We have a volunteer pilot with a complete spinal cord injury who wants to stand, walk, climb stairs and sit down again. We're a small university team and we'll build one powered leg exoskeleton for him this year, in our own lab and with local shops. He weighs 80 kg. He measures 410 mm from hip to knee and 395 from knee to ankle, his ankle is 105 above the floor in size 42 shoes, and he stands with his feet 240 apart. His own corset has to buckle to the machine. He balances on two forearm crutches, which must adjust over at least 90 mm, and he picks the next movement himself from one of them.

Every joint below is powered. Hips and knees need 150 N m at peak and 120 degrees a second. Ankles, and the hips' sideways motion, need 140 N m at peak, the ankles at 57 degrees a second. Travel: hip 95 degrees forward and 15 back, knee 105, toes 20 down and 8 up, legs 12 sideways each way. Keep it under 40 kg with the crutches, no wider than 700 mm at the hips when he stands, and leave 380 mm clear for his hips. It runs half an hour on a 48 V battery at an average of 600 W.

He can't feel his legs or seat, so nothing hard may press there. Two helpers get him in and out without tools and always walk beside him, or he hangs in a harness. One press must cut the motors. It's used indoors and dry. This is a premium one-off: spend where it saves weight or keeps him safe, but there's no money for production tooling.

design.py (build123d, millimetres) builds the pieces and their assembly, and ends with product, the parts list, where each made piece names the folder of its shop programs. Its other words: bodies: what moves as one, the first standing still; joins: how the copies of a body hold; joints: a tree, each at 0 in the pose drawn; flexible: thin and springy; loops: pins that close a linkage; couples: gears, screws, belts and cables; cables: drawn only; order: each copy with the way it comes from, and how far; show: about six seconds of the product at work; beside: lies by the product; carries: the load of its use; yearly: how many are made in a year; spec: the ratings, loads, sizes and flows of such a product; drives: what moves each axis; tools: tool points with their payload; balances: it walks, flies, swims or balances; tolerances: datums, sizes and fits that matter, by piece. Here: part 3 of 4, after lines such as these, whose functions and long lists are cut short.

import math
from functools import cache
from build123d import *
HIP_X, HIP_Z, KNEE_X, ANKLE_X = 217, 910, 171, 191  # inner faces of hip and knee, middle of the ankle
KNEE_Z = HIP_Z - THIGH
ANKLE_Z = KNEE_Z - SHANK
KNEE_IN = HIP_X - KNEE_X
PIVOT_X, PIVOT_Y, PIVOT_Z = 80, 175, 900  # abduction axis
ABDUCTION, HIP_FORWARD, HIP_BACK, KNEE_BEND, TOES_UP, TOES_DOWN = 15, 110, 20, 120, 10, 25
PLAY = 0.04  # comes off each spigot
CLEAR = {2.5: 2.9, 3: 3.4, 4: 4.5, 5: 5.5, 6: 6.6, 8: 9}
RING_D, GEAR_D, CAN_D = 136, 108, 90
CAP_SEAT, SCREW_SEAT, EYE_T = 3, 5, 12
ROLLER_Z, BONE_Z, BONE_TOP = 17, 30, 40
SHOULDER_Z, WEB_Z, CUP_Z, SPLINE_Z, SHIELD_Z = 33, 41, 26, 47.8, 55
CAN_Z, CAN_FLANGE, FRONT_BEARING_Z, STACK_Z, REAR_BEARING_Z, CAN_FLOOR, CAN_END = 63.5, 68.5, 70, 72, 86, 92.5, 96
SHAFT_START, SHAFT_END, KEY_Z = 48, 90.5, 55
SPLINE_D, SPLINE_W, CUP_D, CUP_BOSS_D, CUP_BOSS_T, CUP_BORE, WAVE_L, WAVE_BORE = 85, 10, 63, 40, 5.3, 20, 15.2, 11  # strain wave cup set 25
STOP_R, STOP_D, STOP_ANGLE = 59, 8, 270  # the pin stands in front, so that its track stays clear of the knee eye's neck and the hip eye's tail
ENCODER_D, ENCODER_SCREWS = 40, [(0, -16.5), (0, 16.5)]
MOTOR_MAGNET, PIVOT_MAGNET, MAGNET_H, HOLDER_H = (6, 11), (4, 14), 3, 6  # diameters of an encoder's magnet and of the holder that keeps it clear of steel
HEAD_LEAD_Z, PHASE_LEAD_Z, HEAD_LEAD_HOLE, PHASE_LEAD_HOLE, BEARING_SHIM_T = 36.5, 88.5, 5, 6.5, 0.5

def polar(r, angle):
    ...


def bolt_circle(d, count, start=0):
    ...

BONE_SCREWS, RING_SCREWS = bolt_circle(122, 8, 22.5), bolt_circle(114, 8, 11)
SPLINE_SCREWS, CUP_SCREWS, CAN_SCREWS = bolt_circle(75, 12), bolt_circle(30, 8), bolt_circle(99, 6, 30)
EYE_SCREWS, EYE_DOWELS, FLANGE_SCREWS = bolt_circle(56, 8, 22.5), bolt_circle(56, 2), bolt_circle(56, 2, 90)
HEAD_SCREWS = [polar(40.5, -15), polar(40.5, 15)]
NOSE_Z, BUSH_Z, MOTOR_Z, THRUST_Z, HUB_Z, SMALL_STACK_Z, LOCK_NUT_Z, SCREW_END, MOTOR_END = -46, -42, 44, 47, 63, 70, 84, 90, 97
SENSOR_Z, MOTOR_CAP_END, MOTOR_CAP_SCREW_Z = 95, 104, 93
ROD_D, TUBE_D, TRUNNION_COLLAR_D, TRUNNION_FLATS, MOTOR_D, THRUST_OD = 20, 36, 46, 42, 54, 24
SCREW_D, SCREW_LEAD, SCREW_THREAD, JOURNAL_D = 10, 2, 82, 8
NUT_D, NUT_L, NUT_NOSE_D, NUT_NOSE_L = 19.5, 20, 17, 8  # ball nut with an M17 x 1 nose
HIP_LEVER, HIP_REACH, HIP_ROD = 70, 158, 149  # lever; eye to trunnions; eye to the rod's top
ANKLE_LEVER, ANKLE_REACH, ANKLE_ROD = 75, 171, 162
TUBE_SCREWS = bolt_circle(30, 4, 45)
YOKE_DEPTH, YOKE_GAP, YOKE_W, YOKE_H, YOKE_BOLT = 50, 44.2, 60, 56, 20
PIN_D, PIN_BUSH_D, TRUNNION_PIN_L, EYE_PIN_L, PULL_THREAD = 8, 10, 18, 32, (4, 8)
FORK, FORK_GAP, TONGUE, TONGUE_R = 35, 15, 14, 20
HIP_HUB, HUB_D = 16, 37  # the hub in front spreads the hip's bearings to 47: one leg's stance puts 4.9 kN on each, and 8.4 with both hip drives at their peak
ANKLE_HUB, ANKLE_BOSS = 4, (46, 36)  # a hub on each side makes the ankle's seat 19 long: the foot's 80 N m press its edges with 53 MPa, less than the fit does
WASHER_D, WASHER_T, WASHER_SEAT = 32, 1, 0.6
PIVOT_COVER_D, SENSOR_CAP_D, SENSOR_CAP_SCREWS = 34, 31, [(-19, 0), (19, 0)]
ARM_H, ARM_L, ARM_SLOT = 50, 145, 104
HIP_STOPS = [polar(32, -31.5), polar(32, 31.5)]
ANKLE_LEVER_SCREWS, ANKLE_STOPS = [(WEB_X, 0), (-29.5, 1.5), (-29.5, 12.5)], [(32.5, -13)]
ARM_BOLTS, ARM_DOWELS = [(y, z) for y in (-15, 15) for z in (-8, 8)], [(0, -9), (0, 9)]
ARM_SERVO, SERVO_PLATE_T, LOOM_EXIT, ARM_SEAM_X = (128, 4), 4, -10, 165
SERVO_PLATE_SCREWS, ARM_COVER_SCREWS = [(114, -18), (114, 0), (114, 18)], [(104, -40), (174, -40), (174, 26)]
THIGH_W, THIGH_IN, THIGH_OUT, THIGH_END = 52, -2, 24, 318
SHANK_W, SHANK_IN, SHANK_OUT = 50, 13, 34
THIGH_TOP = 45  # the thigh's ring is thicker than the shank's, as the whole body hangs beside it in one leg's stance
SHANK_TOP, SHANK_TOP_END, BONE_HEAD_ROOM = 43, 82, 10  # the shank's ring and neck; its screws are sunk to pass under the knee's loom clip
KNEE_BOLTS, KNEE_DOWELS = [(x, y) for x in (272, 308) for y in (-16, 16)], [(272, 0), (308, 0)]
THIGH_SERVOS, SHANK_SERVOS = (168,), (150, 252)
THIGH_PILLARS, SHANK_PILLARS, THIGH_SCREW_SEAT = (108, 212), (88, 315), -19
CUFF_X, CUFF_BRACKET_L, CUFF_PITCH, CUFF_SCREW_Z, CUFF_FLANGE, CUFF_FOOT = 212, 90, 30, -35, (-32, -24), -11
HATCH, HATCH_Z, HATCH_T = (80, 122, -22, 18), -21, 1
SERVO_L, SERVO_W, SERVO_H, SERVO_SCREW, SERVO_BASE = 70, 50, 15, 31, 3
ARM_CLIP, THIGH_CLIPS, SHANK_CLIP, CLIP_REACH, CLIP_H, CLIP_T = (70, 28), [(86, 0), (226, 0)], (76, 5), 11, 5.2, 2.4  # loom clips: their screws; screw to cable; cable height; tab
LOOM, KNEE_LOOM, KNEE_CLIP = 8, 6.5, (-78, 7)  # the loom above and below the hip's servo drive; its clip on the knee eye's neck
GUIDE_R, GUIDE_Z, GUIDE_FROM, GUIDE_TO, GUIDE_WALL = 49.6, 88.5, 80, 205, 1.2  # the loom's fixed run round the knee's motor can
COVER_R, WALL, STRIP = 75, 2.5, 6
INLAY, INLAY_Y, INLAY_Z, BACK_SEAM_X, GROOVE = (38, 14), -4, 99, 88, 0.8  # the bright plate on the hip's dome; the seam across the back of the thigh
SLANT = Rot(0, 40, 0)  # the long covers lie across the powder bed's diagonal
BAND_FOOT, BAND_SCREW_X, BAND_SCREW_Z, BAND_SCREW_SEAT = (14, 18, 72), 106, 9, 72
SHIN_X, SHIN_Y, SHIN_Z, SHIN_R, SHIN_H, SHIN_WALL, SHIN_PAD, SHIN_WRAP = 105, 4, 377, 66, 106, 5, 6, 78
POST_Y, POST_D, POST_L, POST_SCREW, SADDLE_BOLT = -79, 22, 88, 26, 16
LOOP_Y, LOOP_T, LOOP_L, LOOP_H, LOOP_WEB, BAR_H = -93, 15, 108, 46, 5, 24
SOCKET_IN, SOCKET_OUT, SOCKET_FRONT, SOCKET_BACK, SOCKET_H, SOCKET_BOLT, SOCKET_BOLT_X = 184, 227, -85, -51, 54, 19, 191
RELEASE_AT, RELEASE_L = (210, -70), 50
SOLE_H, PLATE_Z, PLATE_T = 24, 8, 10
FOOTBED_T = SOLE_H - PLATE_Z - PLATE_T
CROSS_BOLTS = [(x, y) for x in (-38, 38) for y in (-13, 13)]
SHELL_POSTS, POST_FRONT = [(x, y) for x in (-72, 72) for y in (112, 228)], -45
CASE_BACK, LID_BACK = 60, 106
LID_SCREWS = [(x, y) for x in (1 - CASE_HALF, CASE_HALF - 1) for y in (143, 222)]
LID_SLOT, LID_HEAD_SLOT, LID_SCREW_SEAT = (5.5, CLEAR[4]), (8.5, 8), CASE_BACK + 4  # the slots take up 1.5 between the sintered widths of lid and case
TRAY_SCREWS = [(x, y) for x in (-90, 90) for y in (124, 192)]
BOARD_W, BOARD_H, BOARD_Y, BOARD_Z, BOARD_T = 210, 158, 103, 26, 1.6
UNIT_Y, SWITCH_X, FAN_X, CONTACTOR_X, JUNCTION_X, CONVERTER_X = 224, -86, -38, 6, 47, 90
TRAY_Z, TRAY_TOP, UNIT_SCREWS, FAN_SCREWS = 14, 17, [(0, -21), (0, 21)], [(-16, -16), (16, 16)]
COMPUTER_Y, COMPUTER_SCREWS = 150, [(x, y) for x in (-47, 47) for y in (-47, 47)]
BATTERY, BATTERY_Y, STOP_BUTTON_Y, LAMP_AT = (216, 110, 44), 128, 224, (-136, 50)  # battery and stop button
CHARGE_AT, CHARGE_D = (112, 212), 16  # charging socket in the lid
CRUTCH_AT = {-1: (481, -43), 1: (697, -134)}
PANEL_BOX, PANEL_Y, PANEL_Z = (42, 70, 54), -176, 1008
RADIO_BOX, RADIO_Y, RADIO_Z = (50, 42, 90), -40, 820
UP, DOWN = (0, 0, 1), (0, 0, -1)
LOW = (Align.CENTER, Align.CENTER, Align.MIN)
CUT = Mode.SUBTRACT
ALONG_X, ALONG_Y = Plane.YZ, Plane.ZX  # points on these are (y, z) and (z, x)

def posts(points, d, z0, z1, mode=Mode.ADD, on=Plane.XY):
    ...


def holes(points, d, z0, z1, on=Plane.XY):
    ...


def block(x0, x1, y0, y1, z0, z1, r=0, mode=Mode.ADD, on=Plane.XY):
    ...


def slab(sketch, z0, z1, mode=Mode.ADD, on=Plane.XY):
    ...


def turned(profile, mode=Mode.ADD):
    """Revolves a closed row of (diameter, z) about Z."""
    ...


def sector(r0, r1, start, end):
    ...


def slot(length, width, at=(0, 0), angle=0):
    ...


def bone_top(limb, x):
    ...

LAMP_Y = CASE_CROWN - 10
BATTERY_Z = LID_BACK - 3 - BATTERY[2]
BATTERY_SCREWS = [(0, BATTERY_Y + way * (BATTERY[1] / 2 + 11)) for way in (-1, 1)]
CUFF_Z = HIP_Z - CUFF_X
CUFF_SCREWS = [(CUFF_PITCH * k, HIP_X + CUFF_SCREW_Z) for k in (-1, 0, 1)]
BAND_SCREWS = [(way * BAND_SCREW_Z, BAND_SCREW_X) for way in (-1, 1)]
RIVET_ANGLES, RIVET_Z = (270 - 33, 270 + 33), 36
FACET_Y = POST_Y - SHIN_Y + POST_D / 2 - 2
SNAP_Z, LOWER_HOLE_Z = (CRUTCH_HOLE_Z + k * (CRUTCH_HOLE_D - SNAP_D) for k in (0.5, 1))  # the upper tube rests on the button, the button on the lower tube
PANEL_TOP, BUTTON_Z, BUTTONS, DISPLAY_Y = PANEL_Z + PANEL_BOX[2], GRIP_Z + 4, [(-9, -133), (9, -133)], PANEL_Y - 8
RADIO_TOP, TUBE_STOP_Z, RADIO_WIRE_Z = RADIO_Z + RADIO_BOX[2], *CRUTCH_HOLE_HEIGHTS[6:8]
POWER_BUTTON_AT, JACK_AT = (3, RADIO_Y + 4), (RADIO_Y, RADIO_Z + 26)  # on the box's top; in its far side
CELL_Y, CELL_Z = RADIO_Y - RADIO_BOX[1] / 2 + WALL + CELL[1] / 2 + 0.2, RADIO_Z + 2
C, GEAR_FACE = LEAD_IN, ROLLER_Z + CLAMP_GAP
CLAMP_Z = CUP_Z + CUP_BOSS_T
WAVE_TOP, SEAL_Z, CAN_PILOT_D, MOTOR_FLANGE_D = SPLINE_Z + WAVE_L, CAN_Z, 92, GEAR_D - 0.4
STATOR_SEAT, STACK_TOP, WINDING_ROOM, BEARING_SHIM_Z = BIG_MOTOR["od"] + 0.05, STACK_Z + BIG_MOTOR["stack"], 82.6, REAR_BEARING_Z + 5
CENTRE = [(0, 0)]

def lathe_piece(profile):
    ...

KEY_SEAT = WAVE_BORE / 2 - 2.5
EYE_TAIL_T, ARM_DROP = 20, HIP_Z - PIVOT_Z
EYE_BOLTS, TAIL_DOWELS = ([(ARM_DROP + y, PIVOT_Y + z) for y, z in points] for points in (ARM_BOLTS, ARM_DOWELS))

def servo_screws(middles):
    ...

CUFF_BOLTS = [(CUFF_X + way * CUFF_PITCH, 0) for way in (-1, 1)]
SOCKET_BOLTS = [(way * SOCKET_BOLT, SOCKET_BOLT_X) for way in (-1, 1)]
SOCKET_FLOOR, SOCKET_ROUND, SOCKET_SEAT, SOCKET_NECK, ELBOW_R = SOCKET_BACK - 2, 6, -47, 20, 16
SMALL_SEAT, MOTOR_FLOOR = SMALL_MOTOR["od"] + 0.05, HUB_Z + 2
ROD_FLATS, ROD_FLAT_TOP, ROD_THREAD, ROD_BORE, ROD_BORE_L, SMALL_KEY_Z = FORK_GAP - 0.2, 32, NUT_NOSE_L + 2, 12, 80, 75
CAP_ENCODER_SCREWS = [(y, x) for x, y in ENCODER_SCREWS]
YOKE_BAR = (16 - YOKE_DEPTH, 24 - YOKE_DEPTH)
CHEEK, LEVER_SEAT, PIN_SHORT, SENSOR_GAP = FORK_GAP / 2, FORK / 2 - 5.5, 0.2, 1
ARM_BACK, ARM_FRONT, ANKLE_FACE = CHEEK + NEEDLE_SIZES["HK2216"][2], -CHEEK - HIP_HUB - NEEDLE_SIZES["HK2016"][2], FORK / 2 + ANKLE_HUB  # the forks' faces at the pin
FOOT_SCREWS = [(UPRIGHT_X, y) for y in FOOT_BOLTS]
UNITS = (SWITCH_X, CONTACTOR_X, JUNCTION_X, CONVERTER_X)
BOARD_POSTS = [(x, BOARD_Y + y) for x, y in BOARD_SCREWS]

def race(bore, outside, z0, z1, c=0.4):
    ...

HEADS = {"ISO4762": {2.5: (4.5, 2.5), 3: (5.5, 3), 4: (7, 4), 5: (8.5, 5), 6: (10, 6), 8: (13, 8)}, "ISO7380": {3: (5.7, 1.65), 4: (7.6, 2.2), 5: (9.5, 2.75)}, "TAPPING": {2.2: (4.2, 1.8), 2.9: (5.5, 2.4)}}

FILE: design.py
def make_screw(standard, d, length):
    tip = [(0, -length), (0.76 * d, -length), (d, 0.12 * d - length)]
    wide, high = HEADS.get(standard, {d: (2.24 * d, 0)})[d]
    with BuildPart() as screw:
        if standard == "ISO10642":
            turned(tip + [(d, -0.62 * d), (wide, 0), (0, 0)])
        elif standard == "ISO4762":
            turned(tip + [(d, 0), (wide, 0), (wide, 0.9 * high), (0.9 * wide, high), (0, high)])
        else:
            turned(tip + [(d, 0), (wide, 0), (wide, 0.25 * high), (0.85 * wide, 0.6 * high), (0.55 * wide, high), (0, high)])
        with BuildSketch(Plane.XY.offset(high)):
            RegularPolygon((0.4 if standard == "ISO4762" else 0.31) * d, 6, major_radius=False)
        extrude(amount=-0.4 * d, mode=CUT)
    return screw.part


def make_dowel(d, length):
    c = d / 10
    return lathe_piece([(0, 0), (d - 2 * c, 0), (d, c), (d, length - c), (d - 2 * c, length), (0, length)])


def make_disc(d, height):
    return lathe_piece([(0, 0), (d, 0), (d, height), (0, height)])


def make_nut(d, flats, height):
    with BuildPart() as nut:
        with BuildSketch():
            RegularPolygon(flats / 2, 6, major_radius=False)
        extrude(amount=height)
        turned([(d, 0), (flats - 0.2, 0), (flats + 3, 1), (flats + 3, height - 1), (flats - 0.2, height), (d, height)], Mode.INTERSECT)
    return nut.part


def make_key(size, length):
    with BuildPart() as key:
        slab(slot(length, size), 0, size)
        chamfer(key.edges().filter_by(Plane.XY), 0.2)
    return key.part


def make_o_ring():
    with BuildPart() as seal:
        Torus(SPLINE_D / 2 + 0.75, 0.75)
    return seal.part


def make_lip_seal(bore, outside, width):
    return lathe_piece([(outside - 1, 0), (outside, C), (outside, width - C), (outside - 1, width), (bore + 1.5, width), (bore, 1.5), (bore, 1), (bore + 2, C), (bore + 3, width - 1.2), (outside - 2, width - 1.2), (outside - 2, 0)])


def make_flanged_bush():
    return lathe_piece([(PIN_D, -6.5), (PIN_BUSH_D - 0.5, -6.5), (PIN_BUSH_D, -5.9), (PIN_BUSH_D, 0), (15, 0), (15, 1), (PIN_D, 1)])


def make_stator(motor):
    stack, ends, inner, outer = motor["stack"], motor["ends"], motor["gap_d"] + 2.6, motor["od"] - 2 * motor["rim"]
    with BuildPart() as stator:
        add(race(inner, outer, -ends, stack + ends, 1))
        with PolarLocations(outer / 2, 18):  # between the coils
            Box(outer - inner + 2, 0.8, 100, mode=CUT)
        add(race(motor["gap_d"], motor["od"], 0, stack, 0.3))
    return stator.part


def make_rotor(motor):
    outside = motor["gap_d"] - 1.2
    with BuildPart() as rotor:
        add(race(motor["bore"], outside, -2, motor["stack"] + 2, 0.3))
        with PolarLocations(outside / 2, 20):  # between the magnets
            Box(3, 0.5, 100, mode=CUT)
    return rotor.part


def make_circular_spline():
    with BuildPart() as spline:
        add(race(CUP_D + 0.6, SPLINE_D, 0, SPLINE_W, C))
        holes(SPLINE_SCREWS, CLEAR[4], 0, SPLINE_W)
    return spline.part


def make_flexspline():
    low, inside = CUP_Z - SPLINE_Z, CUP_D - 2.2
    with BuildPart() as cup:
        turned([(CUP_BORE, low), (CUP_BOSS_D, low), (CUP_BOSS_D, low + 0.4), (CUP_D - 6, low + 0.4), (CUP_D - 0.8, low + 3), (CUP_D - 0.8, -0.8), (CUP_D, 0), (CUP_D, SPLINE_W), (inside, SPLINE_W), (inside, low + 3.4),
                (CUP_D - 6.8, low + 1.1), (CUP_BOSS_D, low + 1.1), (CUP_BOSS_D, low + CUP_BOSS_T), (CUP_BORE + 1, low + CUP_BOSS_T), (CUP_BORE, low + CUP_BOSS_T - C)])
        holes(CUP_SCREWS, CLEAR[4], low, 0)
    return cup.part


def make_wave_generator():
    with BuildPart() as plug:
        turned([(WAVE_BORE, 0), (60.3, 0), (60.3, 9.7), (55.6, 9.7), (55.6, 5), (48.5, 5), (48.5, 9.7), (25, 9.7), (25, WAVE_L), (WAVE_BORE + 1, WAVE_L), (WAVE_BORE, WAVE_L - C)])
        with Locations((0, 0, SPLINE_W / 2)):
            with PolarLocations(26, 23):
                Sphere(2.2)
        block(-2, 2, 0, WAVE_BORE / 2 + 1.8, 0, WAVE_L, mode=CUT)
    return plug.part


def make_read_head():
    with BuildPart() as head:
        slab(sector(33.5, 45, -22, 22), WEB_Z - BOARD_T, WEB_Z)
        block(34, 43, -5, 5, SHOULDER_Z + 2.3, WEB_Z - BOARD_T)
        holes(HEAD_SCREWS, CLEAR[2.5], 0, WEB_Z)
    return head.part


def make_motor_encoder():
    with BuildPart() as board:
        slab(slot(ENCODER_D, 22, angle=90), 0, BOARD_T)
        block(-2.5, 2.5, -2.5, 2.5, -1, 0)
        block(3, 9, -5, 5, BOARD_T, BOARD_T + 2.5)  # keyed socket
        holes(ENCODER_SCREWS, 2.7, 0, BOARD_T)
    return board.part


def make_ball_screw():
    tip = THRUST_Z - SCREW_THREAD
    with BuildPart() as screw:
        turned([(0, tip), (SCREW_D - 1, tip), (SCREW_D, tip + C), (SCREW_D, THRUST_Z), (JOURNAL_D, THRUST_Z), (JOURNAL_D, SCREW_END - C), (JOURNAL_D - 1, SCREW_END), (0, SCREW_END)])
        slab(slot(10, 2, (0, SMALL_KEY_Z), 90), JOURNAL_D / 2 - 1.2, JOURNAL_D, CUT, ALONG_X)
    return screw.part


def make_ball_nut():
    return lathe_piece([(SCREW_D + 0.4, -NUT_NOSE_L), (NUT_NOSE_D - 1, -NUT_NOSE_L), (NUT_NOSE_D, C - NUT_NOSE_L), (NUT_NOSE_D, 0), (NUT_D, 0), (NUT_D, NUT_L - C), (NUT_D - 1, NUT_L), (SCREW_D + 0.4, NUT_L)])


SOCKET_FACE, SOCKET_Z = SERVO_L / 2 - 2, 8


def make_servo_drive():
    with BuildPart() as drive:
        block(-SERVO_L / 2, SERVO_L / 2, -SERVO_W / 2, SERVO_W / 2, 0, SERVO_BASE, 3)
        block(-25, 25, -24, 24, 3, SERVO_H, 2)
        for x in (-1, 1):
            for y in (-1, 1):  # keyed sockets for loom, phases and encoders
                block(x * 22, x * SOCKET_FACE, y * 5, y * 24, 3, 13)
                block(x * (SOCKET_FACE - 0.5), x * SOCKET_FACE, y * 6, y * 23, 4, 12, mode=CUT)
        holes(servo_screws([0]), CLEAR[3], 0, SERVO_BASE)
    return drive.part


def make_computer():
    """Its spacers stand on z = 0."""
    with BuildPart() as computer:
        block(-51, 51, -51, 51, 6, 6 + BOARD_T, 3)
        posts(COMPUTER_SCREWS, 6, 0, 6)
        block(-38, 30, -36, 26, 6, 14)
        for k in range(9):
            block(-38 + 8.25 * k, -36 + 8.25 * k, -36, 26, 14, 28)
        for x in (-30, -4, 22):  # power, USB and network sockets
            block(x - 2, x + 14, 32, 51, 6, 21)
        holes(COMPUTER_SCREWS, CLEAR[3], 0, 10)
    return computer.part


def tray_unit(width, height):
    """A module with two mounting ears."""
    with BuildPart() as unit:
        block(-width / 2, width / 2, -25, 25, 0, 2, 3)
        block(-width / 2, width / 2, -16, 16, 0, height, 2)
        holes(UNIT_SCREWS, CLEAR[3], 0, 2)
    return unit.part


def make_main_switch():
    knob = LID_BACK - TRAY_TOP
    with BuildPart() as switch:
        add(tray_unit(34, 42))
        posts(CENTRE, 8, 42, knob)
        posts(CENTRE, 22, knob - 8, knob + 1)
        block(-2.5, 2.5, -10, 10, knob, knob + 9, 1)
    return switch.part


def make_bus_junction():
    with BuildPart() as junction:
        add(tray_unit(42, 4))
        for x in (-10, 10):  # RJ45 sockets
            block(x - 8, x + 8, -16, 4, 4, 18)
            block(x - 6, x + 6, -16, -15, 6, 15, mode=CUT)
    return junction.part


def make_fan():
    with BuildPart() as fan:
        block(-20, 20, -20, 20, 0, 10, 3)
        holes(CENTRE, 37.4, 0, 10)
        holes([(x, y) for x in (-16, 16) for y in (-16, 16)], 3.5, 0, 10)
        posts(CENTRE, 21, 0, 9.5)
        with PolarLocations(14.5, 3):
            Box(10, 2, 2, align=LOW)
        with Locations((0, 0, 6)):
            with PolarLocations(13.5, 7):
                Box(8.5, 8, 0.8, rotation=(40, 0, 0))
    return fan.part


def make_battery():
    length, height, depth = BATTERY
    with BuildPart() as pack:
        block(-length / 2, length / 2, -height / 2, height / 2, 0, depth)
        fillet(pack.edges(), 4)
    return pack.part


def make_stop_button():
    with BuildPart() as button:
        turned([(0, -34), (15, -34), (15, -10), (16, -10), (16, 0), (20, 0), (20, 5), (14, 5), (14, 13), (30, 15), (30, 27, 7), (0, 27)])
    return button.part


def make_charge_socket():
    with BuildPart() as socket:
        turned([(0, -14), (11, -14), (11, -9), (CHARGE_D, -9), (CHARGE_D, 0), (19, 0), (19, 1.5), (CHARGE_D, 1.5), (CHARGE_D, 7), (13, 7), (13, -3), (0, -3)])
        posts(bolt_circle(7, 2), 2, -3, 4)
    return socket.part


def make_charge_jack():
    return lathe_piece([(0, -13), (6.5, -13), (6.5, -8), (8, -8), (8, 0), (10, 0), (10, 2), (5.7, 2), (5.7, -7), (2, -7), (2, 0), (0, 0)])


def make_power_button():
    return lathe_piece([(0, -14), (7, -14), (7, 0), (11, 0), (11, 1.5), (7, 1.5), (7, 3, 1), (0, 3)])


def make_lamp():
    return lathe_piece([(0, -16), (8, -16), (8, 0), (14, 0), (14, 1.5), (12, 1.5), (12, 7, 5), (0, 7)])


def make_release_screw():
    with BuildPart() as screw:
        turned([(0, -RELEASE_L), (7, -RELEASE_L), (8, C - RELEASE_L), (8, 0), (13, 0), (13, 3), (17, 4), (17, 22, 2), (0, 22)])
        holes(bolt_circle(18, 12), 2, 5, 22)
    return screw.part


def make_rivet(grip):
    return lathe_piece([(0, -grip - 2.4), (3.4, -grip - 2), (5.8, -grip - 1), (7, -grip), (4, -grip), (4, 0), (7, 0), (5.8, 1), (3.4, 2), (0, 2.4)])


def make_loom_clip(d):
    with BuildPart() as clip:
        block(-5, 5, -4.5, CLIP_REACH, 0, CLIP_T, 1)
        posts([(CLIP_REACH, CLIP_H)], d + 2.2, -5, 5, on=ALONG_X)
        holes([(CLIP_REACH, CLIP_H)], d, -5, 5, ALONG_X)
        holes(CENTRE, CLEAR[3], 0, CLIP_T)
    return clip.part


def make_grommet(hole, bore, length):
    return lathe_piece([(bore, -length), (hole - 0.5, -length), (hole + 0.3, 1 - length), (hole + 0.3, 0), (hole + 1.6, 0), (hole + 1.6, 1), (bore + 1, 1), (bore, 0)])


def make_push_button():
    return lathe_piece([(0, -14), (7, -14), (7, 0), (11, 0), (11, 2), (8, 2), (8, 8, 2), (0, 8)])


def make_box(x, y, z):
    with BuildPart() as unit:
        block(-x / 2, x / 2, -y / 2, y / 2, 0, z, 1)
    return unit.part


# ======== Where each copy goes, in the order of assembly
# Screws in metal are class 12.9 or 10.9, and they and the nuts are set with medium threadlocker
PLACES, BODIES, JOINS, ORDER, JOINTS, COUPLES, LOOPS, DRIVES, CABLES = {}, {"pelvis": []}, [], [], [], [], [], [], []
CAP, BUTTON, SUNK, TAPPING = "ISO4762", "ISO7380", "ISO10642", "TAPPING"
SCREW_NAMES, SCREWS = {CAP: "Cap screw M", BUTTON: "Button screw M", SUNK: "Countersunk screw M", TAPPING: "Tapping screw "}, {}
SIDES = {1: "Left", -1: "Right"}
BACK = Plane((0, PIVOT_Y, PIVOT_Z), x_dir=(-1, 0, 0), z_dir=(0, 1, 0)).location


class Bench:
    """Places copies in one frame and lists their steps. On the right side (side -1) the frame's Y is mirrored."""

    def __init__(self, frame=Location(), side=1, steps=ORDER):
        self.frame, self.side, self.steps = frame, side, steps

    def aside(self):
        return Bench(self.frame, self.side, [])

    def point(self, x, y, z):
        return [round(v, 3) for v in (self.frame * Pos(x, y * self.side, z)).position]

    def way(self, x, y, z):
        return [round(v, 4) for v in (self.frame * Pos(x, y * self.side, z)).position - self.frame.position]

    def at(self, x=0, y=0, z=0, way=UP):
        return Plane((x, y * self.side, z), z_dir=(way[0], way[1] * self.side, way[2])).location

    def place(self, piece, body, spot):
        PLACES.setdefault(piece, []).append(self.frame * spot)
        name = f"{piece}-{len(PLACES[piece])}"
        BODIES.setdefault(body, []).append(name)
        return name

    def step(self, names, way, travel):
        self.steps.append({"put": names, "from": self.way(*way), "travel": travel} if self.steps else {"put": names})

    def put(self, piece, body, spots=Location(), way=UP, travel=110, **joined):
        """One step. glue=other, press=other and so on join the new copies to that one."""
        names = [self.place(piece, body, spot) for spot in (spots if isinstance(spots, list) else [spots])]
        JOINS.extend([name, other, how] for name in names for how, other in joined.items())
        self.step(names, way, travel)
        return names[0]

    def screws(self, standard, d, length, body, points, z, way=1, on=Plane.XY):
        piece, axis = f"{SCREW_NAMES[standard]}{d}x{length}", tuple(on.z_dir * way)
        SCREWS[piece] = (standard, d, length)
        return self.put(piece, body, [self.at(*on.from_local_coords((x, y, z)), axis) for x, y in points], axis, length + 10)

    def bearing(self, piece, inner_body, outer_body, z, way, shaft=None, seat=None, parts=("inner ring", "outer ring")):
        rings = [self.place(f"{piece} {part}", body, Pos(0, 0, z)) for part, body in zip(parts, (inner_body, outer_body))]
        JOINS.extend([name, other, "press"] for name, other in zip(rings, (shaft, seat)) if other)
        self.step(rings, way, 60)

    def fit(self, name, group, way=UP, travel=110):
        self.steps.append({"group": name, "steps": group.steps})
        self.step(["@" + name], way, travel)


def hinge(name, on, moves, at, axis, swing=None):
    JOINTS.append({"name": name, "type": "hinge", "on": on, "moves": moves, "at": at, "axis": axis, **({"range": swing} if swing else {})})


def rotary_drive(name, leg, eye, upper, lower, axis, swing):
    """Builds one drive aside and bolts it to the eye of the upper link."""
    rotor, drive = name + " rotor", Bench(leg.frame, 1, [])
    housing = drive.put("Gear housing", lower)
    drive.put("Encoder grommet", lower, drive.at(GEAR_D / 2 - 2 * PLAY, 0, HEAD_LEAD_Z, (1, 0, 0)), (1, 0, 0), 15, press=housing)
    drive.put("Read head", lower, way=DOWN)
    drive.screws(CAP, 2.5, 6, lower, HEAD_SCREWS, WEB_Z - BOARD_T, -1)

    output = drive.aside()
    hub = output.put("Output hub", upper)
    output.put("Encoder ring", upper, Pos(0, 0, SHOULDER_Z), glue=hub)
    output.bearing("Roller bearing", upper, lower, ROLLER_Z, DOWN)
    output.put("Output flange", upper, way=DOWN)
    output.screws(SUNK, 4, 12, upper, FLANGE_SCREWS, EYE_T + 0.2, -1)
    output.put("Output dowel", upper, [Pos(x, y, SCREW_SEAT + 2) for x, y in EYE_DOWELS], DOWN, press=hub)
    drive.fit(name + " output", output, DOWN)
    drive.put("Stop pin", lower, Pos(*polar(STOP_R, leg.side * STOP_ANGLE), EYE_T - 5.5), DOWN, press=housing)
    drive.put("Bearing ring", lower, way=DOWN)
    drive.screws(SUNK, 4, 12, lower, RING_SCREWS, EYE_T + 1, -1)
    drive.put("Friction shim", upper)
    cup = drive.put("Flexspline", upper, Pos(0, 0, SPLINE_Z))
    drive.put("Cup clamp", upper)
    drive.screws(CAP, 4, 16, upper, CUP_SCREWS, CLAMP_Z + 4)
    drive.put("Circular spline", lower, Pos(0, 0, SPLINE_Z))
    drive.screws(CAP, 4, 16, lower, SPLINE_SCREWS, SPLINE_Z + SPLINE_W)

    shield_set = drive.aside()
    shield = shield_set.put("Bearing shield", lower)
    shield_set.put("Shaft seal", lower, Pos(0, 0, SEAL_Z), DOWN, press=shield)
    shield_set.put("O-ring", lower, Pos(0, 0, SHIELD_Z + 0.6), DOWN)
    shaft_set = drive.aside()
    shaft = shaft_set.put("Rotor shaft", rotor)
    rotor_hub = shaft_set.put("Rotor hub", rotor, press=shaft)
    magnets = shaft_set.put("Joint rotor", rotor, Pos(0, 0, STACK_Z), glue=rotor_hub)
    holder = shaft_set.put("Motor magnet holder", rotor, Pos(0, 0, SHAFT_END), glue=shaft)
    shaft_set.put("Motor magnet", rotor, Pos(0, 0, SHAFT_END - MAGNET_H), glue=holder)
    shaft_set.bearing("Front bearing", rotor, lower, FRONT_BEARING_Z, DOWN, shaft)
    shaft_set.bearing("Rear bearing", rotor, lower, REAR_BEARING_Z, UP, shaft)
    shield_set.fit(name + " shaft", shaft_set)
    shield_set.put("Shaft key", rotor, Pos(0, KEY_SEAT, KEY_Z) * ALONG_Y.location)
    shield_set.steps[-1] = {"put": shield_set.steps[-1]["put"], "path": [drive.way(0, 8, 0), drive.way(0, 0, -30)]}
    wave = shield_set.put("Wave generator", rotor, Pos(0, 0, SPLINE_Z), DOWN)
    shield_set.put("End washer", rotor, Pos(0, 0, SPLINE_Z - 1.2), DOWN)
    shield_set.screws(CAP, 3, 8, rotor, CENTRE, SPLINE_Z - 1.2, -1)
    drive.fit(name + " shield", shield_set)

    can_set = drive.aside()
    can = can_set.put("Motor can", lower)
    stator = can_set.put("Joint stator", lower, Pos(0, 0, STACK_Z), DOWN, glue=can)
    can_set.put("Phase grommet", lower, drive.at(CAN_D / 2, 0, PHASE_LEAD_Z, (1, 0, 0)), (1, 0, 0), 15, press=can)
    drive.put("Bearing shim", lower, Pos(0, 0, BEARING_SHIM_Z))  # picked to leave 0.01 to 0.05 of end float, as the wave generator thrusts both ways
    drive.fit(name + " can", can_set)
    drive.screws(CAP, 4, 20, lower, CAN_SCREWS, CAN_FLANGE)
    drive.put("Motor encoder", lower, Pos(0, 0, CAN_FLOOR))
    drive.screws(CAP, 2.5, 6, lower, ENCODER_SCREWS, CAN_FLOOR + BOARD_T)

    leg.fit(name + " drive", drive)
    leg.screws(SUNK, 5, 20, upper, EYE_SCREWS, SCREW_SEAT, -1)
    leg.put("Joint cap", upper, Pos(0, 0, CAP_SEAT - 1), DOWN, glue=eye)  # on adhesive tape, and peeled off to reach the screws
    hinge(name, upper, lower, leg.point(0, 0, ROLLER_Z), axis, swing)
    hinge(rotor, lower, rotor, leg.point(0, 0, STACK_Z), axis)
    COUPLES.append({"follows": rotor, "drive": name, "ratio": 100, "between": [wave, cup], "unit": True})
    # The gear sets the torques: 67 rated, 157 repeated peak. 2400 rpm at 100 to 1 are 144 degrees a second.
    DRIVES.append({"joint": name, "by": [stator, magnets], "rated": 67, "peak": 150, "speed": 120, "brake": False})

def linear_drive(name, frame, on, rod_piece, rod_length, reach, stroke):
    """Bolts a yoke to the link, builds one drive aside and pins it in. Gives its stator and rotor."""
    housing, rod, screw, link = name + " housing", name + " rod", name + " screw", Bench(frame)
    sides = [(way, 0, 0) for way in (1, -1)]
    yoke_set = link.aside()
    yoke = yoke_set.put("Trunnion yoke", on)
    for way in sides:
        yoke_set.put("Trunnion bush", on, link.at(-way[0] * YOKE_GAP / 2, way=way), way, 15, press=yoke)
    link.fit(name + " yoke", yoke_set, (0, 1, 0))
    link.screws(CAP, 6, 35, on, [(-YOKE_BOLT, 0), (YOKE_BOLT, 0)], YOKE_BAR[1], on=ALONG_Y)

    drive, spindle, tube_set = link.aside(), link.aside(), link.aside()
    shell = drive.put("Motor housing", housing)
    ball_screw = spindle.put("Ball screw", screw)
    nut = spindle.place("Ball nut", rod, Pos(0, 0, rod_length - reach))
    spindle.steps[-1]["put"].append(nut)
    push_rod = spindle.put(rod_piece, rod, Pos(0, 0, -reach), DOWN)
    spindle.put("Eye bush", rod, link.at(-6, 0, -reach, sides[0]), sides[0], press=push_rod)
    for z in (THRUST_Z, THRUST_Z + 8):
        spindle.bearing("Thrust bearing", screw, housing, z, UP)
    spindle.put("Screw key", screw, Pos(JOURNAL_D / 2 - 1.2, 0, SMALL_KEY_Z) * Rot(0, 90, 0), sides[0])
    drive.fit(name + " spindle", spindle, DOWN)
    tube = tube_set.put("Screw housing", housing)
    tube_set.put("Rod bush", housing, Pos(0, 0, BUSH_Z), DOWN, press=tube)
    tube_set.put("Rod wiper", housing, Pos(0, 0, NOSE_Z), DOWN, press=tube)
    drive.fit(name + " tube", tube_set, DOWN, 250)
    drive.screws(SUNK, 3, 30, housing, TUBE_SCREWS, MOTOR_FLOOR)
    stator = drive.put("Screw stator", housing, Pos(0, 0, SMALL_STACK_Z), glue=shell)
    drive.put("Phase grommet", housing, drive.at(0, -MOTOR_D / 2, MOTOR_CAP_SCREW_Z - 1, (0, -1, 0)), (0, -1, 0), 15, press=shell)
    hub = drive.put("Screw hub", screw)
    rotor = drive.put("Screw rotor", screw, Pos(0, 0, SMALL_STACK_Z), glue=hub)
    drive.put("Screw lock nut", screw, Pos(0, 0, LOCK_NUT_Z))
    drive.put("Motor magnet", screw, Pos(0, 0, SCREW_END), glue=ball_screw)
    cap_set = link.aside()
    cap_set.put("Motor cap", housing)
    cap_set.put("Motor encoder", housing, Pos(0, 0, SENSOR_Z) * Rot(0, 0, -90), DOWN)
    cap_set.screws(TAPPING, 2.2, 6.5, housing, CAP_ENCODER_SCREWS, SENSOR_Z, -1)
    drive.fit(name + " cap", cap_set)
    for way in (1, -1):
        drive.screws(TAPPING, 2.2, 6.5, housing, [(0, MOTOR_CAP_SCREW_Z)], way * MOTOR_D / 2, way, ALONG_X)

    link.fit(name + " drive", drive, (0, 1, 0))
    for way in sides:
        link.put("Trunnion pin", housing, link.at(way[0] * (YOKE_W / 2 - TRUNNION_PIN_L), way=way), way, 30, press=tube)
    hinge(name + " trunnion", on, housing, link.point(0, 0, 0), link.way(1, 0, 0), [-5, 5])
    JOINTS.append({"name": name + " stroke", "type": "slide", "on": housing, "moves": rod, "at": link.point(0, 0, BUSH_Z), "axis": UP, "range": stroke})
    hinge(screw, housing, screw, link.point(0, 0, THRUST_Z), UP)
    COUPLES.append({"follows": screw, "drive": name + " stroke", "ratio": -360 / SCREW_LEAD, "between": [ball_screw, nut], "unit": True})
    return [stator, rotor]


NEEDLES_AND_CUP = ("needles", "cup")


def thrust_washers(pivot, body, tongue, back_hub, front_hub):
    """Each is bonded in its recess, so that it stays there while the fork goes on."""
    for way, hub in ((UP, back_hub), (DOWN, front_hub)):
        pivot.put("Thrust washer", body, pivot.at(0, 0, way[2] * (TONGUE / 2 + hub - WASHER_SEAT), way), way, 20, glue=tongue)


def close_pivot(name, pivot, tongue, fork, pin, front_cheek, lever, front, back):
    """The cover, the encoder and the loop through the rod's eye."""
    pivot.put("Pivot cover", fork, pivot.at(0, 0, front, DOWN), DOWN, 20, glue=front_cheek)
    holder = pivot.put("Pivot magnet holder", tongue, Pos(0, 0, back - PIN_SHORT), travel=30, glue=pin)
    pivot.put("Pivot magnet", tongue, Pos(0, 0, back - PIN_SHORT - MAGNET_H), travel=30, glue=holder)
    cap_set = pivot.aside()
    cap = cap_set.put("Sensor cap", fork, Pos(0, 0, back - FORK / 2))
    cap_set.put("Pivot encoder", fork, Pos(0, 0, back - PIN_SHORT + SENSOR_GAP), DOWN, glue=cap)
    pivot.fit(name + " encoder", cap_set, UP, 30)
    pivot.screws(BUTTON, 3, 8, fork, SENSOR_CAP_SCREWS, back + 2)
    LOOPS.append({"between": [name + " rod", fork], "at": pivot.point(lever, 0, 0), "axis": pivot.way(*UP)})


def hip_pivot(name, pivot, tongue, fork):
    """Slides the arm's fork over the rod's eye and the cross member, and pins both."""
    thrust_washers(pivot, tongue, "Cross member-1", 0, HIP_HUB)
    arm_set = pivot.aside()
    arm = arm_set.put("Hip arm", fork)
    for piece, z, way in (("Hip back bearing", CHEEK, UP), ("Hip front bearing", ARM_FRONT, DOWN)):
        arm_set.bearing(piece, tongue, fork, z, way, seat=arm, parts=NEEDLES_AND_CUP)
    pivot.fit(name + " fork", arm_set, (1, 0, 0), 130)
    pin = pivot.put("Hip pivot pin", tongue, travel=60, press="Cross member-1")
    pivot.put("Lever stop pin", fork, [pivot.at(x, y, -16) for x, y in HIP_STOPS], travel=50, press=arm)
    pivot.put("Eye pin", fork, pivot.at(HIP_LEVER, 0, -EYE_PIN_L / 2), travel=50, press=arm)
    close_pivot(name, pivot, tongue, fork, pin, arm, HIP_LEVER, ARM_FRONT, ARM_BACK)


def ankle_pivot(name, pivot, tongue, fork, bone):
    """Closes two cheeks round the bone's tongue and the rod's eye."""
    hand, first, second = SIDES[pivot.side], pivot.aside(), pivot.aside()
    pin = pivot.put("Ankle pivot pin", tongue, travel=60, press=bone)
    thrust_washers(pivot, tongue, bone, ANKLE_HUB, ANKLE_HUB)
    lever = first.put(f"{hand} ankle lever", fork)
    first.bearing("Pivot bearing", tongue, fork, -ANKLE_FACE, UP, seat=lever, parts=NEEDLES_AND_CUP)
    first.put("Lever stop pin", fork, [pivot.at(x, y, -16) for x, y in ANKLE_STOPS], press=lever)
    first.put("Eye pin", fork, pivot.at(ANKLE_LEVER, 0, -EYE_PIN_L / 2), press=lever)
    pivot.fit(name + " first cheek", first, DOWN, 60)
    bracket = second.put(f"{hand} ankle bracket", fork)
    second.bearing("Pivot bearing", tongue, fork, CHEEK + ANKLE_HUB, DOWN, seat=bracket, parts=NEEDLES_AND_CUP)
    pivot.fit(name + " second cheek", second, UP, 60)
    pivot.screws(CAP, 5, 16, fork, ANKLE_LEVER_SCREWS, LEVER_SEAT)
    close_pivot(name, pivot, tongue, fork, pin, lever, ANKLE_LEVER, -ANKLE_FACE, ANKLE_FACE)


def servo_drive(bench, body, x, y, z):
    bench.put("Servo drive", body, bench.at(x, y, z))
    bench.screws(CAP, 3, 6, body, [(sx, y) for sx, _ in servo_screws([x])], z + SERVO_BASE)


def loom_clip(bench, body, screw, z, toward, piece="Loom clip"):
    """The loom lies beside the screw in +Y (toward 1), in -Y (-1) or in +X (0)."""
    bench.put(piece, body, bench.at(*screw, z) * Rot(0, 0, 90 * toward * bench.side - 90))
    bench.screws(BUTTON, 3, 6, body, [screw], z + CLIP_T)


def leg_covers(leg, limb, body):
    side, flat, thigh = SIDES[leg.side], SLANT.inverse(), limb == "thigh"
    first, second = THIGH_PILLARS if thigh else SHANK_PILLARS
    leg.put(f"{side} inner {limb} cover", body, flat, DOWN, 70)
    outer = leg.aside()
    cover = outer.put(f"{side} outer {limb} cover", body, flat)
    outer.put(f"{side} {limb} seam strip", body, flat, DOWN, glue=cover)
    outer.put("Insert M4", body, [leg.at(x, 0, bone_top(limb, x), DOWN) for x in (first, second)], DOWN, press=cover)
    leg.fit(f"{body} cover", outer)
    if thigh:
        plate = Pos(0, 0, HATCH_Z - HATCH_T) if leg.side > 0 else Pos(0, 0, HATCH_Z) * Rot(180, 0, 0)
        leg.put("Rating plate", body, plate, DOWN, 30)
        leg.put("Dome plate", body, leg.at(0, INLAY_Y, INLAY_Z), travel=20, glue=cover)
        leg.screws(CAP, 4, 55, body, [(first, 0)], HATCH_Z - HATCH_T, -1)
        leg.screws(CAP, 4, 50, body, [(second, 0)], THIGH_SCREW_SEAT, -1)
    else:
        leg.screws(CAP, 4, 35, body, [(first, 0)], SHANK_IN - 2, -1)
        leg.screws(CAP, 4, 30, body, [(second, 0)], SHANK_IN - 2, -1)


def frames(side):
    """Benches at the abduction pivot, hip, knee and ankle."""
    out = (side, 0, 0)
    planes = (Plane((side * PIVOT_X, PIVOT_Y, PIVOT_Z), out, (0, 1, 0)), Plane((side * HIP_X, 0, HIP_Z), DOWN, out), Plane((side * KNEE_X, 0, KNEE_Z), DOWN, out),
              Plane((side * ANKLE_X, 0, ANKLE_Z), (0, 1, 0), (-side, 0, 0)))
    return [Bench(plane.location, side) for plane in planes]


def links(side):
    return [f"{SIDES[side].lower()} {link}" for link in ("hip arm", "thigh", "shank", "foot")]


def build_frame():
    back = Bench(BACK)
    back.put("Cross member", "pelvis")
    back.put("Backplate", "pelvis", way=DOWN)
    back.screws(CAP, 8, 25, "pelvis", CROSS_BOLTS, TONGUE / 2)


def build_leg(side):
    hand, (pivot, hip, knee, ankle), (arm, thigh, shank, foot) = SIDES[side], frames(side), links(side)
    name = f"{hand.lower()} abduction"
    hinge(name, "pelvis", arm, pivot.point(0, 0, 0), (0, -side, 0), [-ABDUCTION, ABDUCTION])
    motor = linear_drive(name, Pos(side * (PIVOT_X + HIP_LEVER), PIVOT_Y, PIVOT_Z + HIP_REACH) * Rot(0, 0, -90 * side), "pelvis", "Hip push rod", HIP_ROD, HIP_REACH, [-21, 21])
    hip_pivot(name, pivot, "pelvis", arm)
    # 0.42 N m x 220 to 1 x 0.9 give 83 N m; the peak asks for 2.1 kN of the screw's 2.4 and 0.73 N m of the motor, as at the ankle.
    # One leg's stance without crutches takes 102 N m for two fifths of a stride, which warms the motor like a steady 65.
    DRIVES.append({"joint": name, "by": motor, "rated": 80, "peak": 140, "speed": 30, "brake": False})
    pivot.put("Arm dowel", arm, [pivot.at(ARM_L - 12, y, z, (1, 0, 0)) for y, z in ARM_DOWELS], (1, 0, 0), 30, press=f"Hip arm-{len(PLACES['Hip arm'])}")
    eye = hip.put(f"{hand} hip eye", arm)
    hip.screws(CAP, 8, 25, arm, EYE_BOLTS, EYE_TAIL_T)
    plate_top = FORK / 2 + SERVO_PLATE_T
    pivot.put(f"{hand} servo plate", arm, Pos(0, 0, FORK / 2))
    pivot.screws(SUNK, 3, 10, arm, SERVO_PLATE_SCREWS, plate_top - 0.14)
    servo_drive(pivot, arm, *ARM_SERVO, plate_top)
    loom_clip(pivot, arm, ARM_CLIP, plate_top, -1)
    pivot.put(f"{hand} arm cover", arm)
    pivot.screws(CAP, 3, 6, arm, ARM_COVER_SCREWS, plate_top + 3)

    rotary_drive(f"{hand.lower()} hip", hip, eye, arm, thigh, (-1, 0, 0), [-HIP_BACK, HIP_FORWARD])
    bone = hip.put("Thigh bone", thigh)
    hip.screws(CAP, 5, 25, thigh, BONE_SCREWS, THIGH_TOP)
    hip.put("Knee dowel", thigh, [hip.at(x, y, THIGH_IN - 12) for x, y in KNEE_DOWELS], DOWN, press=bone)
    eye = knee.put(f"{hand} knee eye", thigh, way=DOWN)
    hip.screws(CAP, 6, 35, thigh, KNEE_BOLTS, THIGH_OUT - 10)
    hip.put("Cuff bracket", thigh, Pos(CUFF_X, 0, 0) * Rot(0, 0, 90 - 90 * side), DOWN)
    hip.screws(CAP, 6, 20, thigh, CUFF_BOLTS, CUFF_FOOT, -1)
    servo_drive(hip, thigh, THIGH_SERVOS[0], 0, THIGH_OUT)
    loom_clip(hip, thigh, THIGH_CLIPS[0], THIGH_TOP, -1)
    loom_clip(hip, thigh, THIGH_CLIPS[1], THIGH_OUT, 1, "Knee loom clip")

    rotary_drive(f"{hand.lower()} knee", knee, eye, thigh, shank, (1, 0, 0), [0, KNEE_BEND])
    bone = knee.put(f"{hand} shank bone", shank)
    knee.screws(CAP, 5, 20, shank, BONE_SCREWS, BONE_TOP)
    for x in SHANK_SERVOS:
        servo_drive(knee, shank, x, 0, SHANK_OUT)
    loom_clip(knee, shank, SHANK_CLIP, SHANK_TOP, 1, "Knee loom clip")
    loom_clip(knee, thigh, KNEE_CLIP, KNEE_IN + THIGH_IN, 0, "Knee loom clip")
    knee.put("Loom guide", shank, Rot(0, 0, 0 if side > 0 else -GUIDE_FROM - GUIDE_TO), travel=40, glue=f"Motor can-{len(PLACES['Motor can'])}")

    name = f"{hand.lower()} ankle"
    hinge(name, shank, foot, ankle.point(0, 0, 0), (1, 0, 0), [-TOES_UP, TOES_DOWN])
    motor = linear_drive(name, Pos(side * ANKLE_X, ANKLE_LEVER, ANKLE_Z + ANKLE_REACH), shank, "Ankle push rod", ANKLE_ROD, ANKLE_REACH, [-16, 34])
    ankle_pivot(name, ankle, shank, foot, bone)
    # With the toes right down the lever is 66: 140 N m ask for 2.1 kN and 0.75 N m at the motor.
    DRIVES.append({"joint": name, "by": motor, "rated": 80, "peak": 140, "speed": 57, "brake": False})
    floor = Bench()
    plate = floor.put(f"{hand} footplate", foot, Pos(0, 0, PLATE_Z), DOWN, 30)
    floor.screws(SUNK, 6, 25, foot, [(side * x, y) for x, y in FOOT_SCREWS], PLATE_Z, -1)
    sole = floor.put(f"{hand} shoe sole", foot, way=DOWN, travel=30, glue=plate)
    floor.put("Footbed", foot, Pos(0, 0, SOLE_H - FOOTBED_T) if side > 0 else Pos(0, 0, SOLE_H) * Rot(0, 180, 0), travel=30, glue=plate)
    upper = floor.put(f"{hand} shoe upper", foot, way=(0, -1, 0), travel=300, glue=sole)
    floor.put(f"{hand} shoe lace", foot, sew=upper)  # laced through eyelets and tied
    ORDER[-1] = {"put": ORDER[-1]["put"], "in_place": "threaded"}
    leg_covers(hip, "thigh", thigh)
    leg_covers(knee, "shank", shank)


def build_cuffs(side):
    hand, (_, thigh, shank, _), floor, front, rear = SIDES[side], links(side), Bench(), (0, -1, 0), (0, 1, 0)
    cuff_set, level = floor.aside(), Pos(0, 0, CUFF_Z) * Rot(0, 90 - 90 * side, 0)
    cuff = cuff_set.put(f"{hand} thigh cuff", thigh)
    band = Bench(level, 1, cuff_set.steps)
    band.put("Cuff band", thigh, way=rear, glue=cuff)
    band.screws(BUTTON, 4, 10, thigh, BAND_SCREWS, BAND_SCREW_SEAT, -1, ALONG_Y)
    cuff_set.put(f"{hand} thigh pad", thigh, way=(-side * 0.06, 0, 1), travel=240, glue=cuff)
    floor.fit(f"{thigh} cuff", cuff_set, rear, 160)
    Bench(level).screws(BUTTON, 5, 16, thigh, CUFF_SCREWS, CUFF_FLANGE[0], -1, ALONG_Y)

    bracket = Pos(0, 0, SHIN_Z) * Rot(0, 90 - 90 * side, 0)
    shin = Bench(Pos(side * SHIN_X, SHIN_Y, SHIN_Z), 1, [])
    post = shin.put("Shin post", shank, Pos(0, POST_Y - SHIN_Y))
    shin.put("Shin saddle", shank, Pos(0, POST_Y - SHIN_Y), press=post)
    cuff = shin.put("Shin cuff", shank, way=rear)
    shin.screws(BUTTON, 5, 16, shank, [(-POST_SCREW, 0), (POST_SCREW, 0)], FACET_Y + 8, on=ALONG_Y)
    liner = shin.put("Shin liner", shank, way=rear)
    for angle in RIVET_ANGLES:
        out = (*polar(1, angle), 0)
        shin.put("Rivet washer", shank, [shin.at(*polar(SHIN_R, angle), z, out) for z in (-RIVET_Z, RIVET_Z)], out, 20)
        shin.put("Cuff rivet", shank, [shin.at(*polar(SHIN_R + 1, angle), z, out) for z in (-RIVET_Z, RIVET_Z)], out, 20, stake=liner)
    shin.put("Shin pad", shank, way=rear, glue=liner)
    shin.put("Shin strap", shank, glue=cuff)  # one end is bonded; the other opens, and is set, on hook-and-loop tape
    shin.steps[-1] = {"put": shin.steps[-1]["put"], "in_place": "wound"}
    Bench(bracket, 1, shin.steps).put("Shin arm", shank, way=front)
    shin.screws(BUTTON, 5, 16, shank, [(0, -SADDLE_BOLT), (0, SADDLE_BOLT)], LOOP_Y - LOOP_WEB - SHIN_Y, -1, ALONG_Y)
    Bench(bracket, 1, shin.steps).put(f"{hand} shin socket", shank, way=rear)
    Bench(steps=shin.steps).put("Release screw", shank, Pos(side * RELEASE_AT[0], RELEASE_AT[1], SHIN_Z + SOCKET_H / 2))
    floor.fit(f"{shank} cuff", shin, front, 200)
    Bench(bracket).screws(CAP, 6, 35, shank, SOCKET_BOLTS, SOCKET_SEAT, -1, ALONG_Y)


def build_backpack():
    back, body = Bench(BACK), "pelvis"
    back.put("Computer", body, Pos(0, COMPUTER_Y, -TONGUE / 2) * Rot(0, 180, 0), DOWN)
    back.screws(CAP, 3, 16, body, [(x, COMPUTER_Y + y) for x, y in COMPUTER_SCREWS], -TONGUE / 2 - 6 - BOARD_T, -1)
    shell_set = back.aside()
    saddle = shell_set.put("Shell saddle", body)
    shell_set.put("Insert M6", body, [Pos(x, y, POST_FRONT) for x, y in SHELL_POSTS], press=saddle)
    shell_set.put("Torso shell", body, way=DOWN, glue=saddle)
    shell_set.put("Backpack case", body)
    shell_set.put("Shell post", body, [Pos(x, y) for x, y in SHELL_POSTS])
    upward = (0, 1, 0)
    shell_set.put("Status lamp", body, back.at(LAMP_AT[0], LAMP_Y + 1, LAMP_AT[1], upward), upward, 30)
    shell_set.put("Lamp nut", body, back.at(LAMP_AT[0], LAMP_Y - 9, LAMP_AT[1], upward), (0, -1, 0), 20)
    back.fit("shell and case", shell_set, DOWN, 400)
    back.screws(CAP, 6, 60, body, SHELL_POSTS, TONGUE / 2)
    back.put("Electronics tray", body)
    back.screws(BUTTON, 4, 20, body, TRAY_SCREWS, TRAY_TOP)
    back.put("Power board", body, Pos(0, BOARD_Y, BOARD_Z))
    back.screws(TAPPING, 2.9, 9.5, body, BOARD_POSTS, BOARD_Z + BOARD_T)
    for piece, at in zip(("Main switch", "Contactor", "Bus junction", "Logic converter"), UNITS):
        back.put(piece, body, Pos(at, UNIT_Y, TRAY_TOP))
        back.screws(TAPPING, 2.9, 9.5, body, [(at + x, UNIT_Y + y) for x, y in UNIT_SCREWS], TRAY_TOP + 2)
    back.put("Fan", body, Pos(FAN_X, UNIT_Y, TRAY_TOP))
    back.screws(TAPPING, 2.9, 16, body, [(FAN_X + x, UNIT_Y + y) for x, y in FAN_SCREWS], TRAY_TOP + 10)
    back.put("Insert M4", body, [Pos(x, y, CASE_BACK) for x, y in LID_SCREWS], press="Backpack case-1")

    lid_set = back.aside()
    lid = lid_set.put("Backpack lid", body)
    lid_set.put("Insert M4", body, [back.at(x, y, BATTERY_Z, DOWN) for x, y in BATTERY_SCREWS], DOWN, press=lid)
    lid_set.put("Battery", body, Pos(0, BATTERY_Y, BATTERY_Z), DOWN)
    lid_set.put("Battery bar", body, Pos(0, 0, BATTERY_Z - 2), DOWN)
    lid_set.screws(BUTTON, 4, 10, body, BATTERY_SCREWS, BATTERY_Z - 2, -1)
    lid_set.put("Stop button", body, Pos(JUNCTION_X, STOP_BUTTON_Y, LID_BACK))
    lid_set.put("Stop button nut", body, Pos(JUNCTION_X, STOP_BUTTON_Y, LID_BACK - 7), DOWN)
    lid_set.put("Charge socket", body, Pos(*CHARGE_AT, LID_BACK))
    lid_set.put("Charge socket nut", body, Pos(*CHARGE_AT, LID_BACK - 6), DOWN)
    back.fit("lid", lid_set)
    back.screws(CAP, 4, 12, body, LID_SCREWS, LID_SCREW_SEAT)


def build_crutch(side):
    crutch, body, first = Bench(Pos(*CRUTCH_AT[side]), 1, []), "pelvis", len(BODIES["pelvis"])
    lower = crutch.put("Crutch lower tube", body)
    crutch.put("Crutch tip", body, way=DOWN, press=lower)
    collar = crutch.put("Crutch collar", body, travel=400)
    button = crutch.put("Snap button", body, Pos(0, 0, SNAP_Z), travel=120, snap=lower)
    upper = crutch.put("Crutch upper tube", body, travel=400, glue=collar, snap=button)
    if side > 0:
        crutch.put("Crutch head", body, glue=upper)
    else:
        box = crutch.put("Radio box", body, travel=220, glue=upper)
        inside = RADIO_BOX[1] / 2 - WALL
        grommet = crutch.put("Wire grommet", body, crutch.at(0, RADIO_Y + inside, RADIO_WIRE_Z, (0, -1, 0)), press=box)
        crutch.steps[-1] = {"put": [grommet], "path": [[0, -12, 0], [0, 0, -80]]}
        pin = crutch.put("Tube stop pin", body, crutch.at(0, RADIO_Y + inside, TUBE_STOP_Z, (0, 1, 0)), glue=box)
        crutch.steps[-1] = {"put": [pin], "path": [[0, -16, 0], [0, 0, -80]]}
        crutch.put("Power button", body, Pos(*POWER_BUTTON_AT, RADIO_TOP), travel=30, glue=box)
        crutch.put("Charge jack", body, crutch.at(-RADIO_BOX[0] / 2, *JACK_AT, (-1, 0, 0)), (-1, 0, 0), 30, glue=box)
        crutch.put("Radio board", body, Pos(0, RADIO_Y + inside - 3, RADIO_Z + WALL), DOWN, glue=box)
        cell = crutch.put("Radio cell", body, Pos(0, CELL_Y, CELL_Z), DOWN, 60)
        lid = crutch.put("Radio lid", body, Pos(0, 0, RADIO_Z) * Rot(0, 180, 0), DOWN, 20, snap=box)
        JOINS.append([cell, lid, "rests"])
        head_set = crutch.aside()
        head = head_set.put("Input head", body, glue=upper)
        head_set.put("Display", body, Pos(0, DISPLAY_Y, PANEL_TOP - WALL - 4), DOWN, glue=head)
        for piece, (x, y) in zip(("Confirm button", "Select button"), BUTTONS):
            head_set.put(piece, body, Pos(x, y, BUTTON_Z), glue=head)
        head_set.put("Input lid", body, Pos(0, 0, PANEL_Z) * Rot(0, 180, 0), DOWN, snap=head)
        crutch.fit("input head", head_set)
    Bench().fit(f"{SIDES[side].lower()} crutch", crutch, (0, -1, 0), 300)
    return BODIES[body][first:]


build_frame()
for hand_side in SIDES:
    build_leg(hand_side)
for hand_side in SIDES:
    build_cuffs(hand_side)
build_backpack()
CRUTCHES = build_crutch(-1) + build_crutch(1)


# ======== Cables
SHANK_LOOM, BATTERY_LEAD, PHASES, SMALL_PHASES, BUS, PAIR, SIGNAL, RIBBON = 6, 5, 4.5, 4, 4, 3, 2, 1.2  # diameters
SCREW_DRIVE_LEADS = [(SMALL_PHASES, 21, MOTOR_CAP_SCREW_Z - 1), (SIGNAL, 9, SENSOR_Z + BOARD_T + 2.6)]  # diameter, radius and height at which it starts
PLUS_X, MINUS_X, PLUS_Y, MINUS_Y = (1, 0, 0), (-1, 0, 0), (0, 1, 0), (0, -1, 0)


def route(bench, body, *points):
    """Points of a cable on one body: x, y, z and, where it matters, the way it runs."""
    return [(body, Vector(bench.point(x, y, z)), Vector(bench.way(*way[0])) if way else None) for x, y, z, *way in points]


def round_housing(top, *angles):
    turn = 90 if angles[-1] > angles[0] else -90
    return [(*polar(GEAR_D / 2 + 5.5, angle), top + 10, (*polar(1, angle + turn), 0)) for angle in angles]


def cable(d, *routes, finish="black rubber"):
    points, through = sum(routes, []), []
    for k, (body, at, way) in enumerate(points):
        if way is None:
            chords = [b[1] - a[1] for a, b in zip(points[max(k - 1, 0):k + 1], points[max(k, 1):k + 2])]
            way = sum((chord / chord.length ** 2 for chord in chords), Vector())
        through.append([body, list(at), [round(v, 3) for v in way.normalized()]])
    CABLES.append({"d": d, "finish": finish, "through": through})


def two_cores(d, points, apart=PLUS_X):
    for way, colour in ((-1, "red"), (1, "black")):
        cable(d, [(body, at + Vector(apart) * way * 0.6 * d, heading) for body, at, heading in points], finish=f"{colour} rubber")


def clipped(screw, z, toward):
    return [(screw[0] + x, screw[1] + toward * CLIP_REACH, z + CLIP_H, PLUS_X) for x in (-5, 5)]
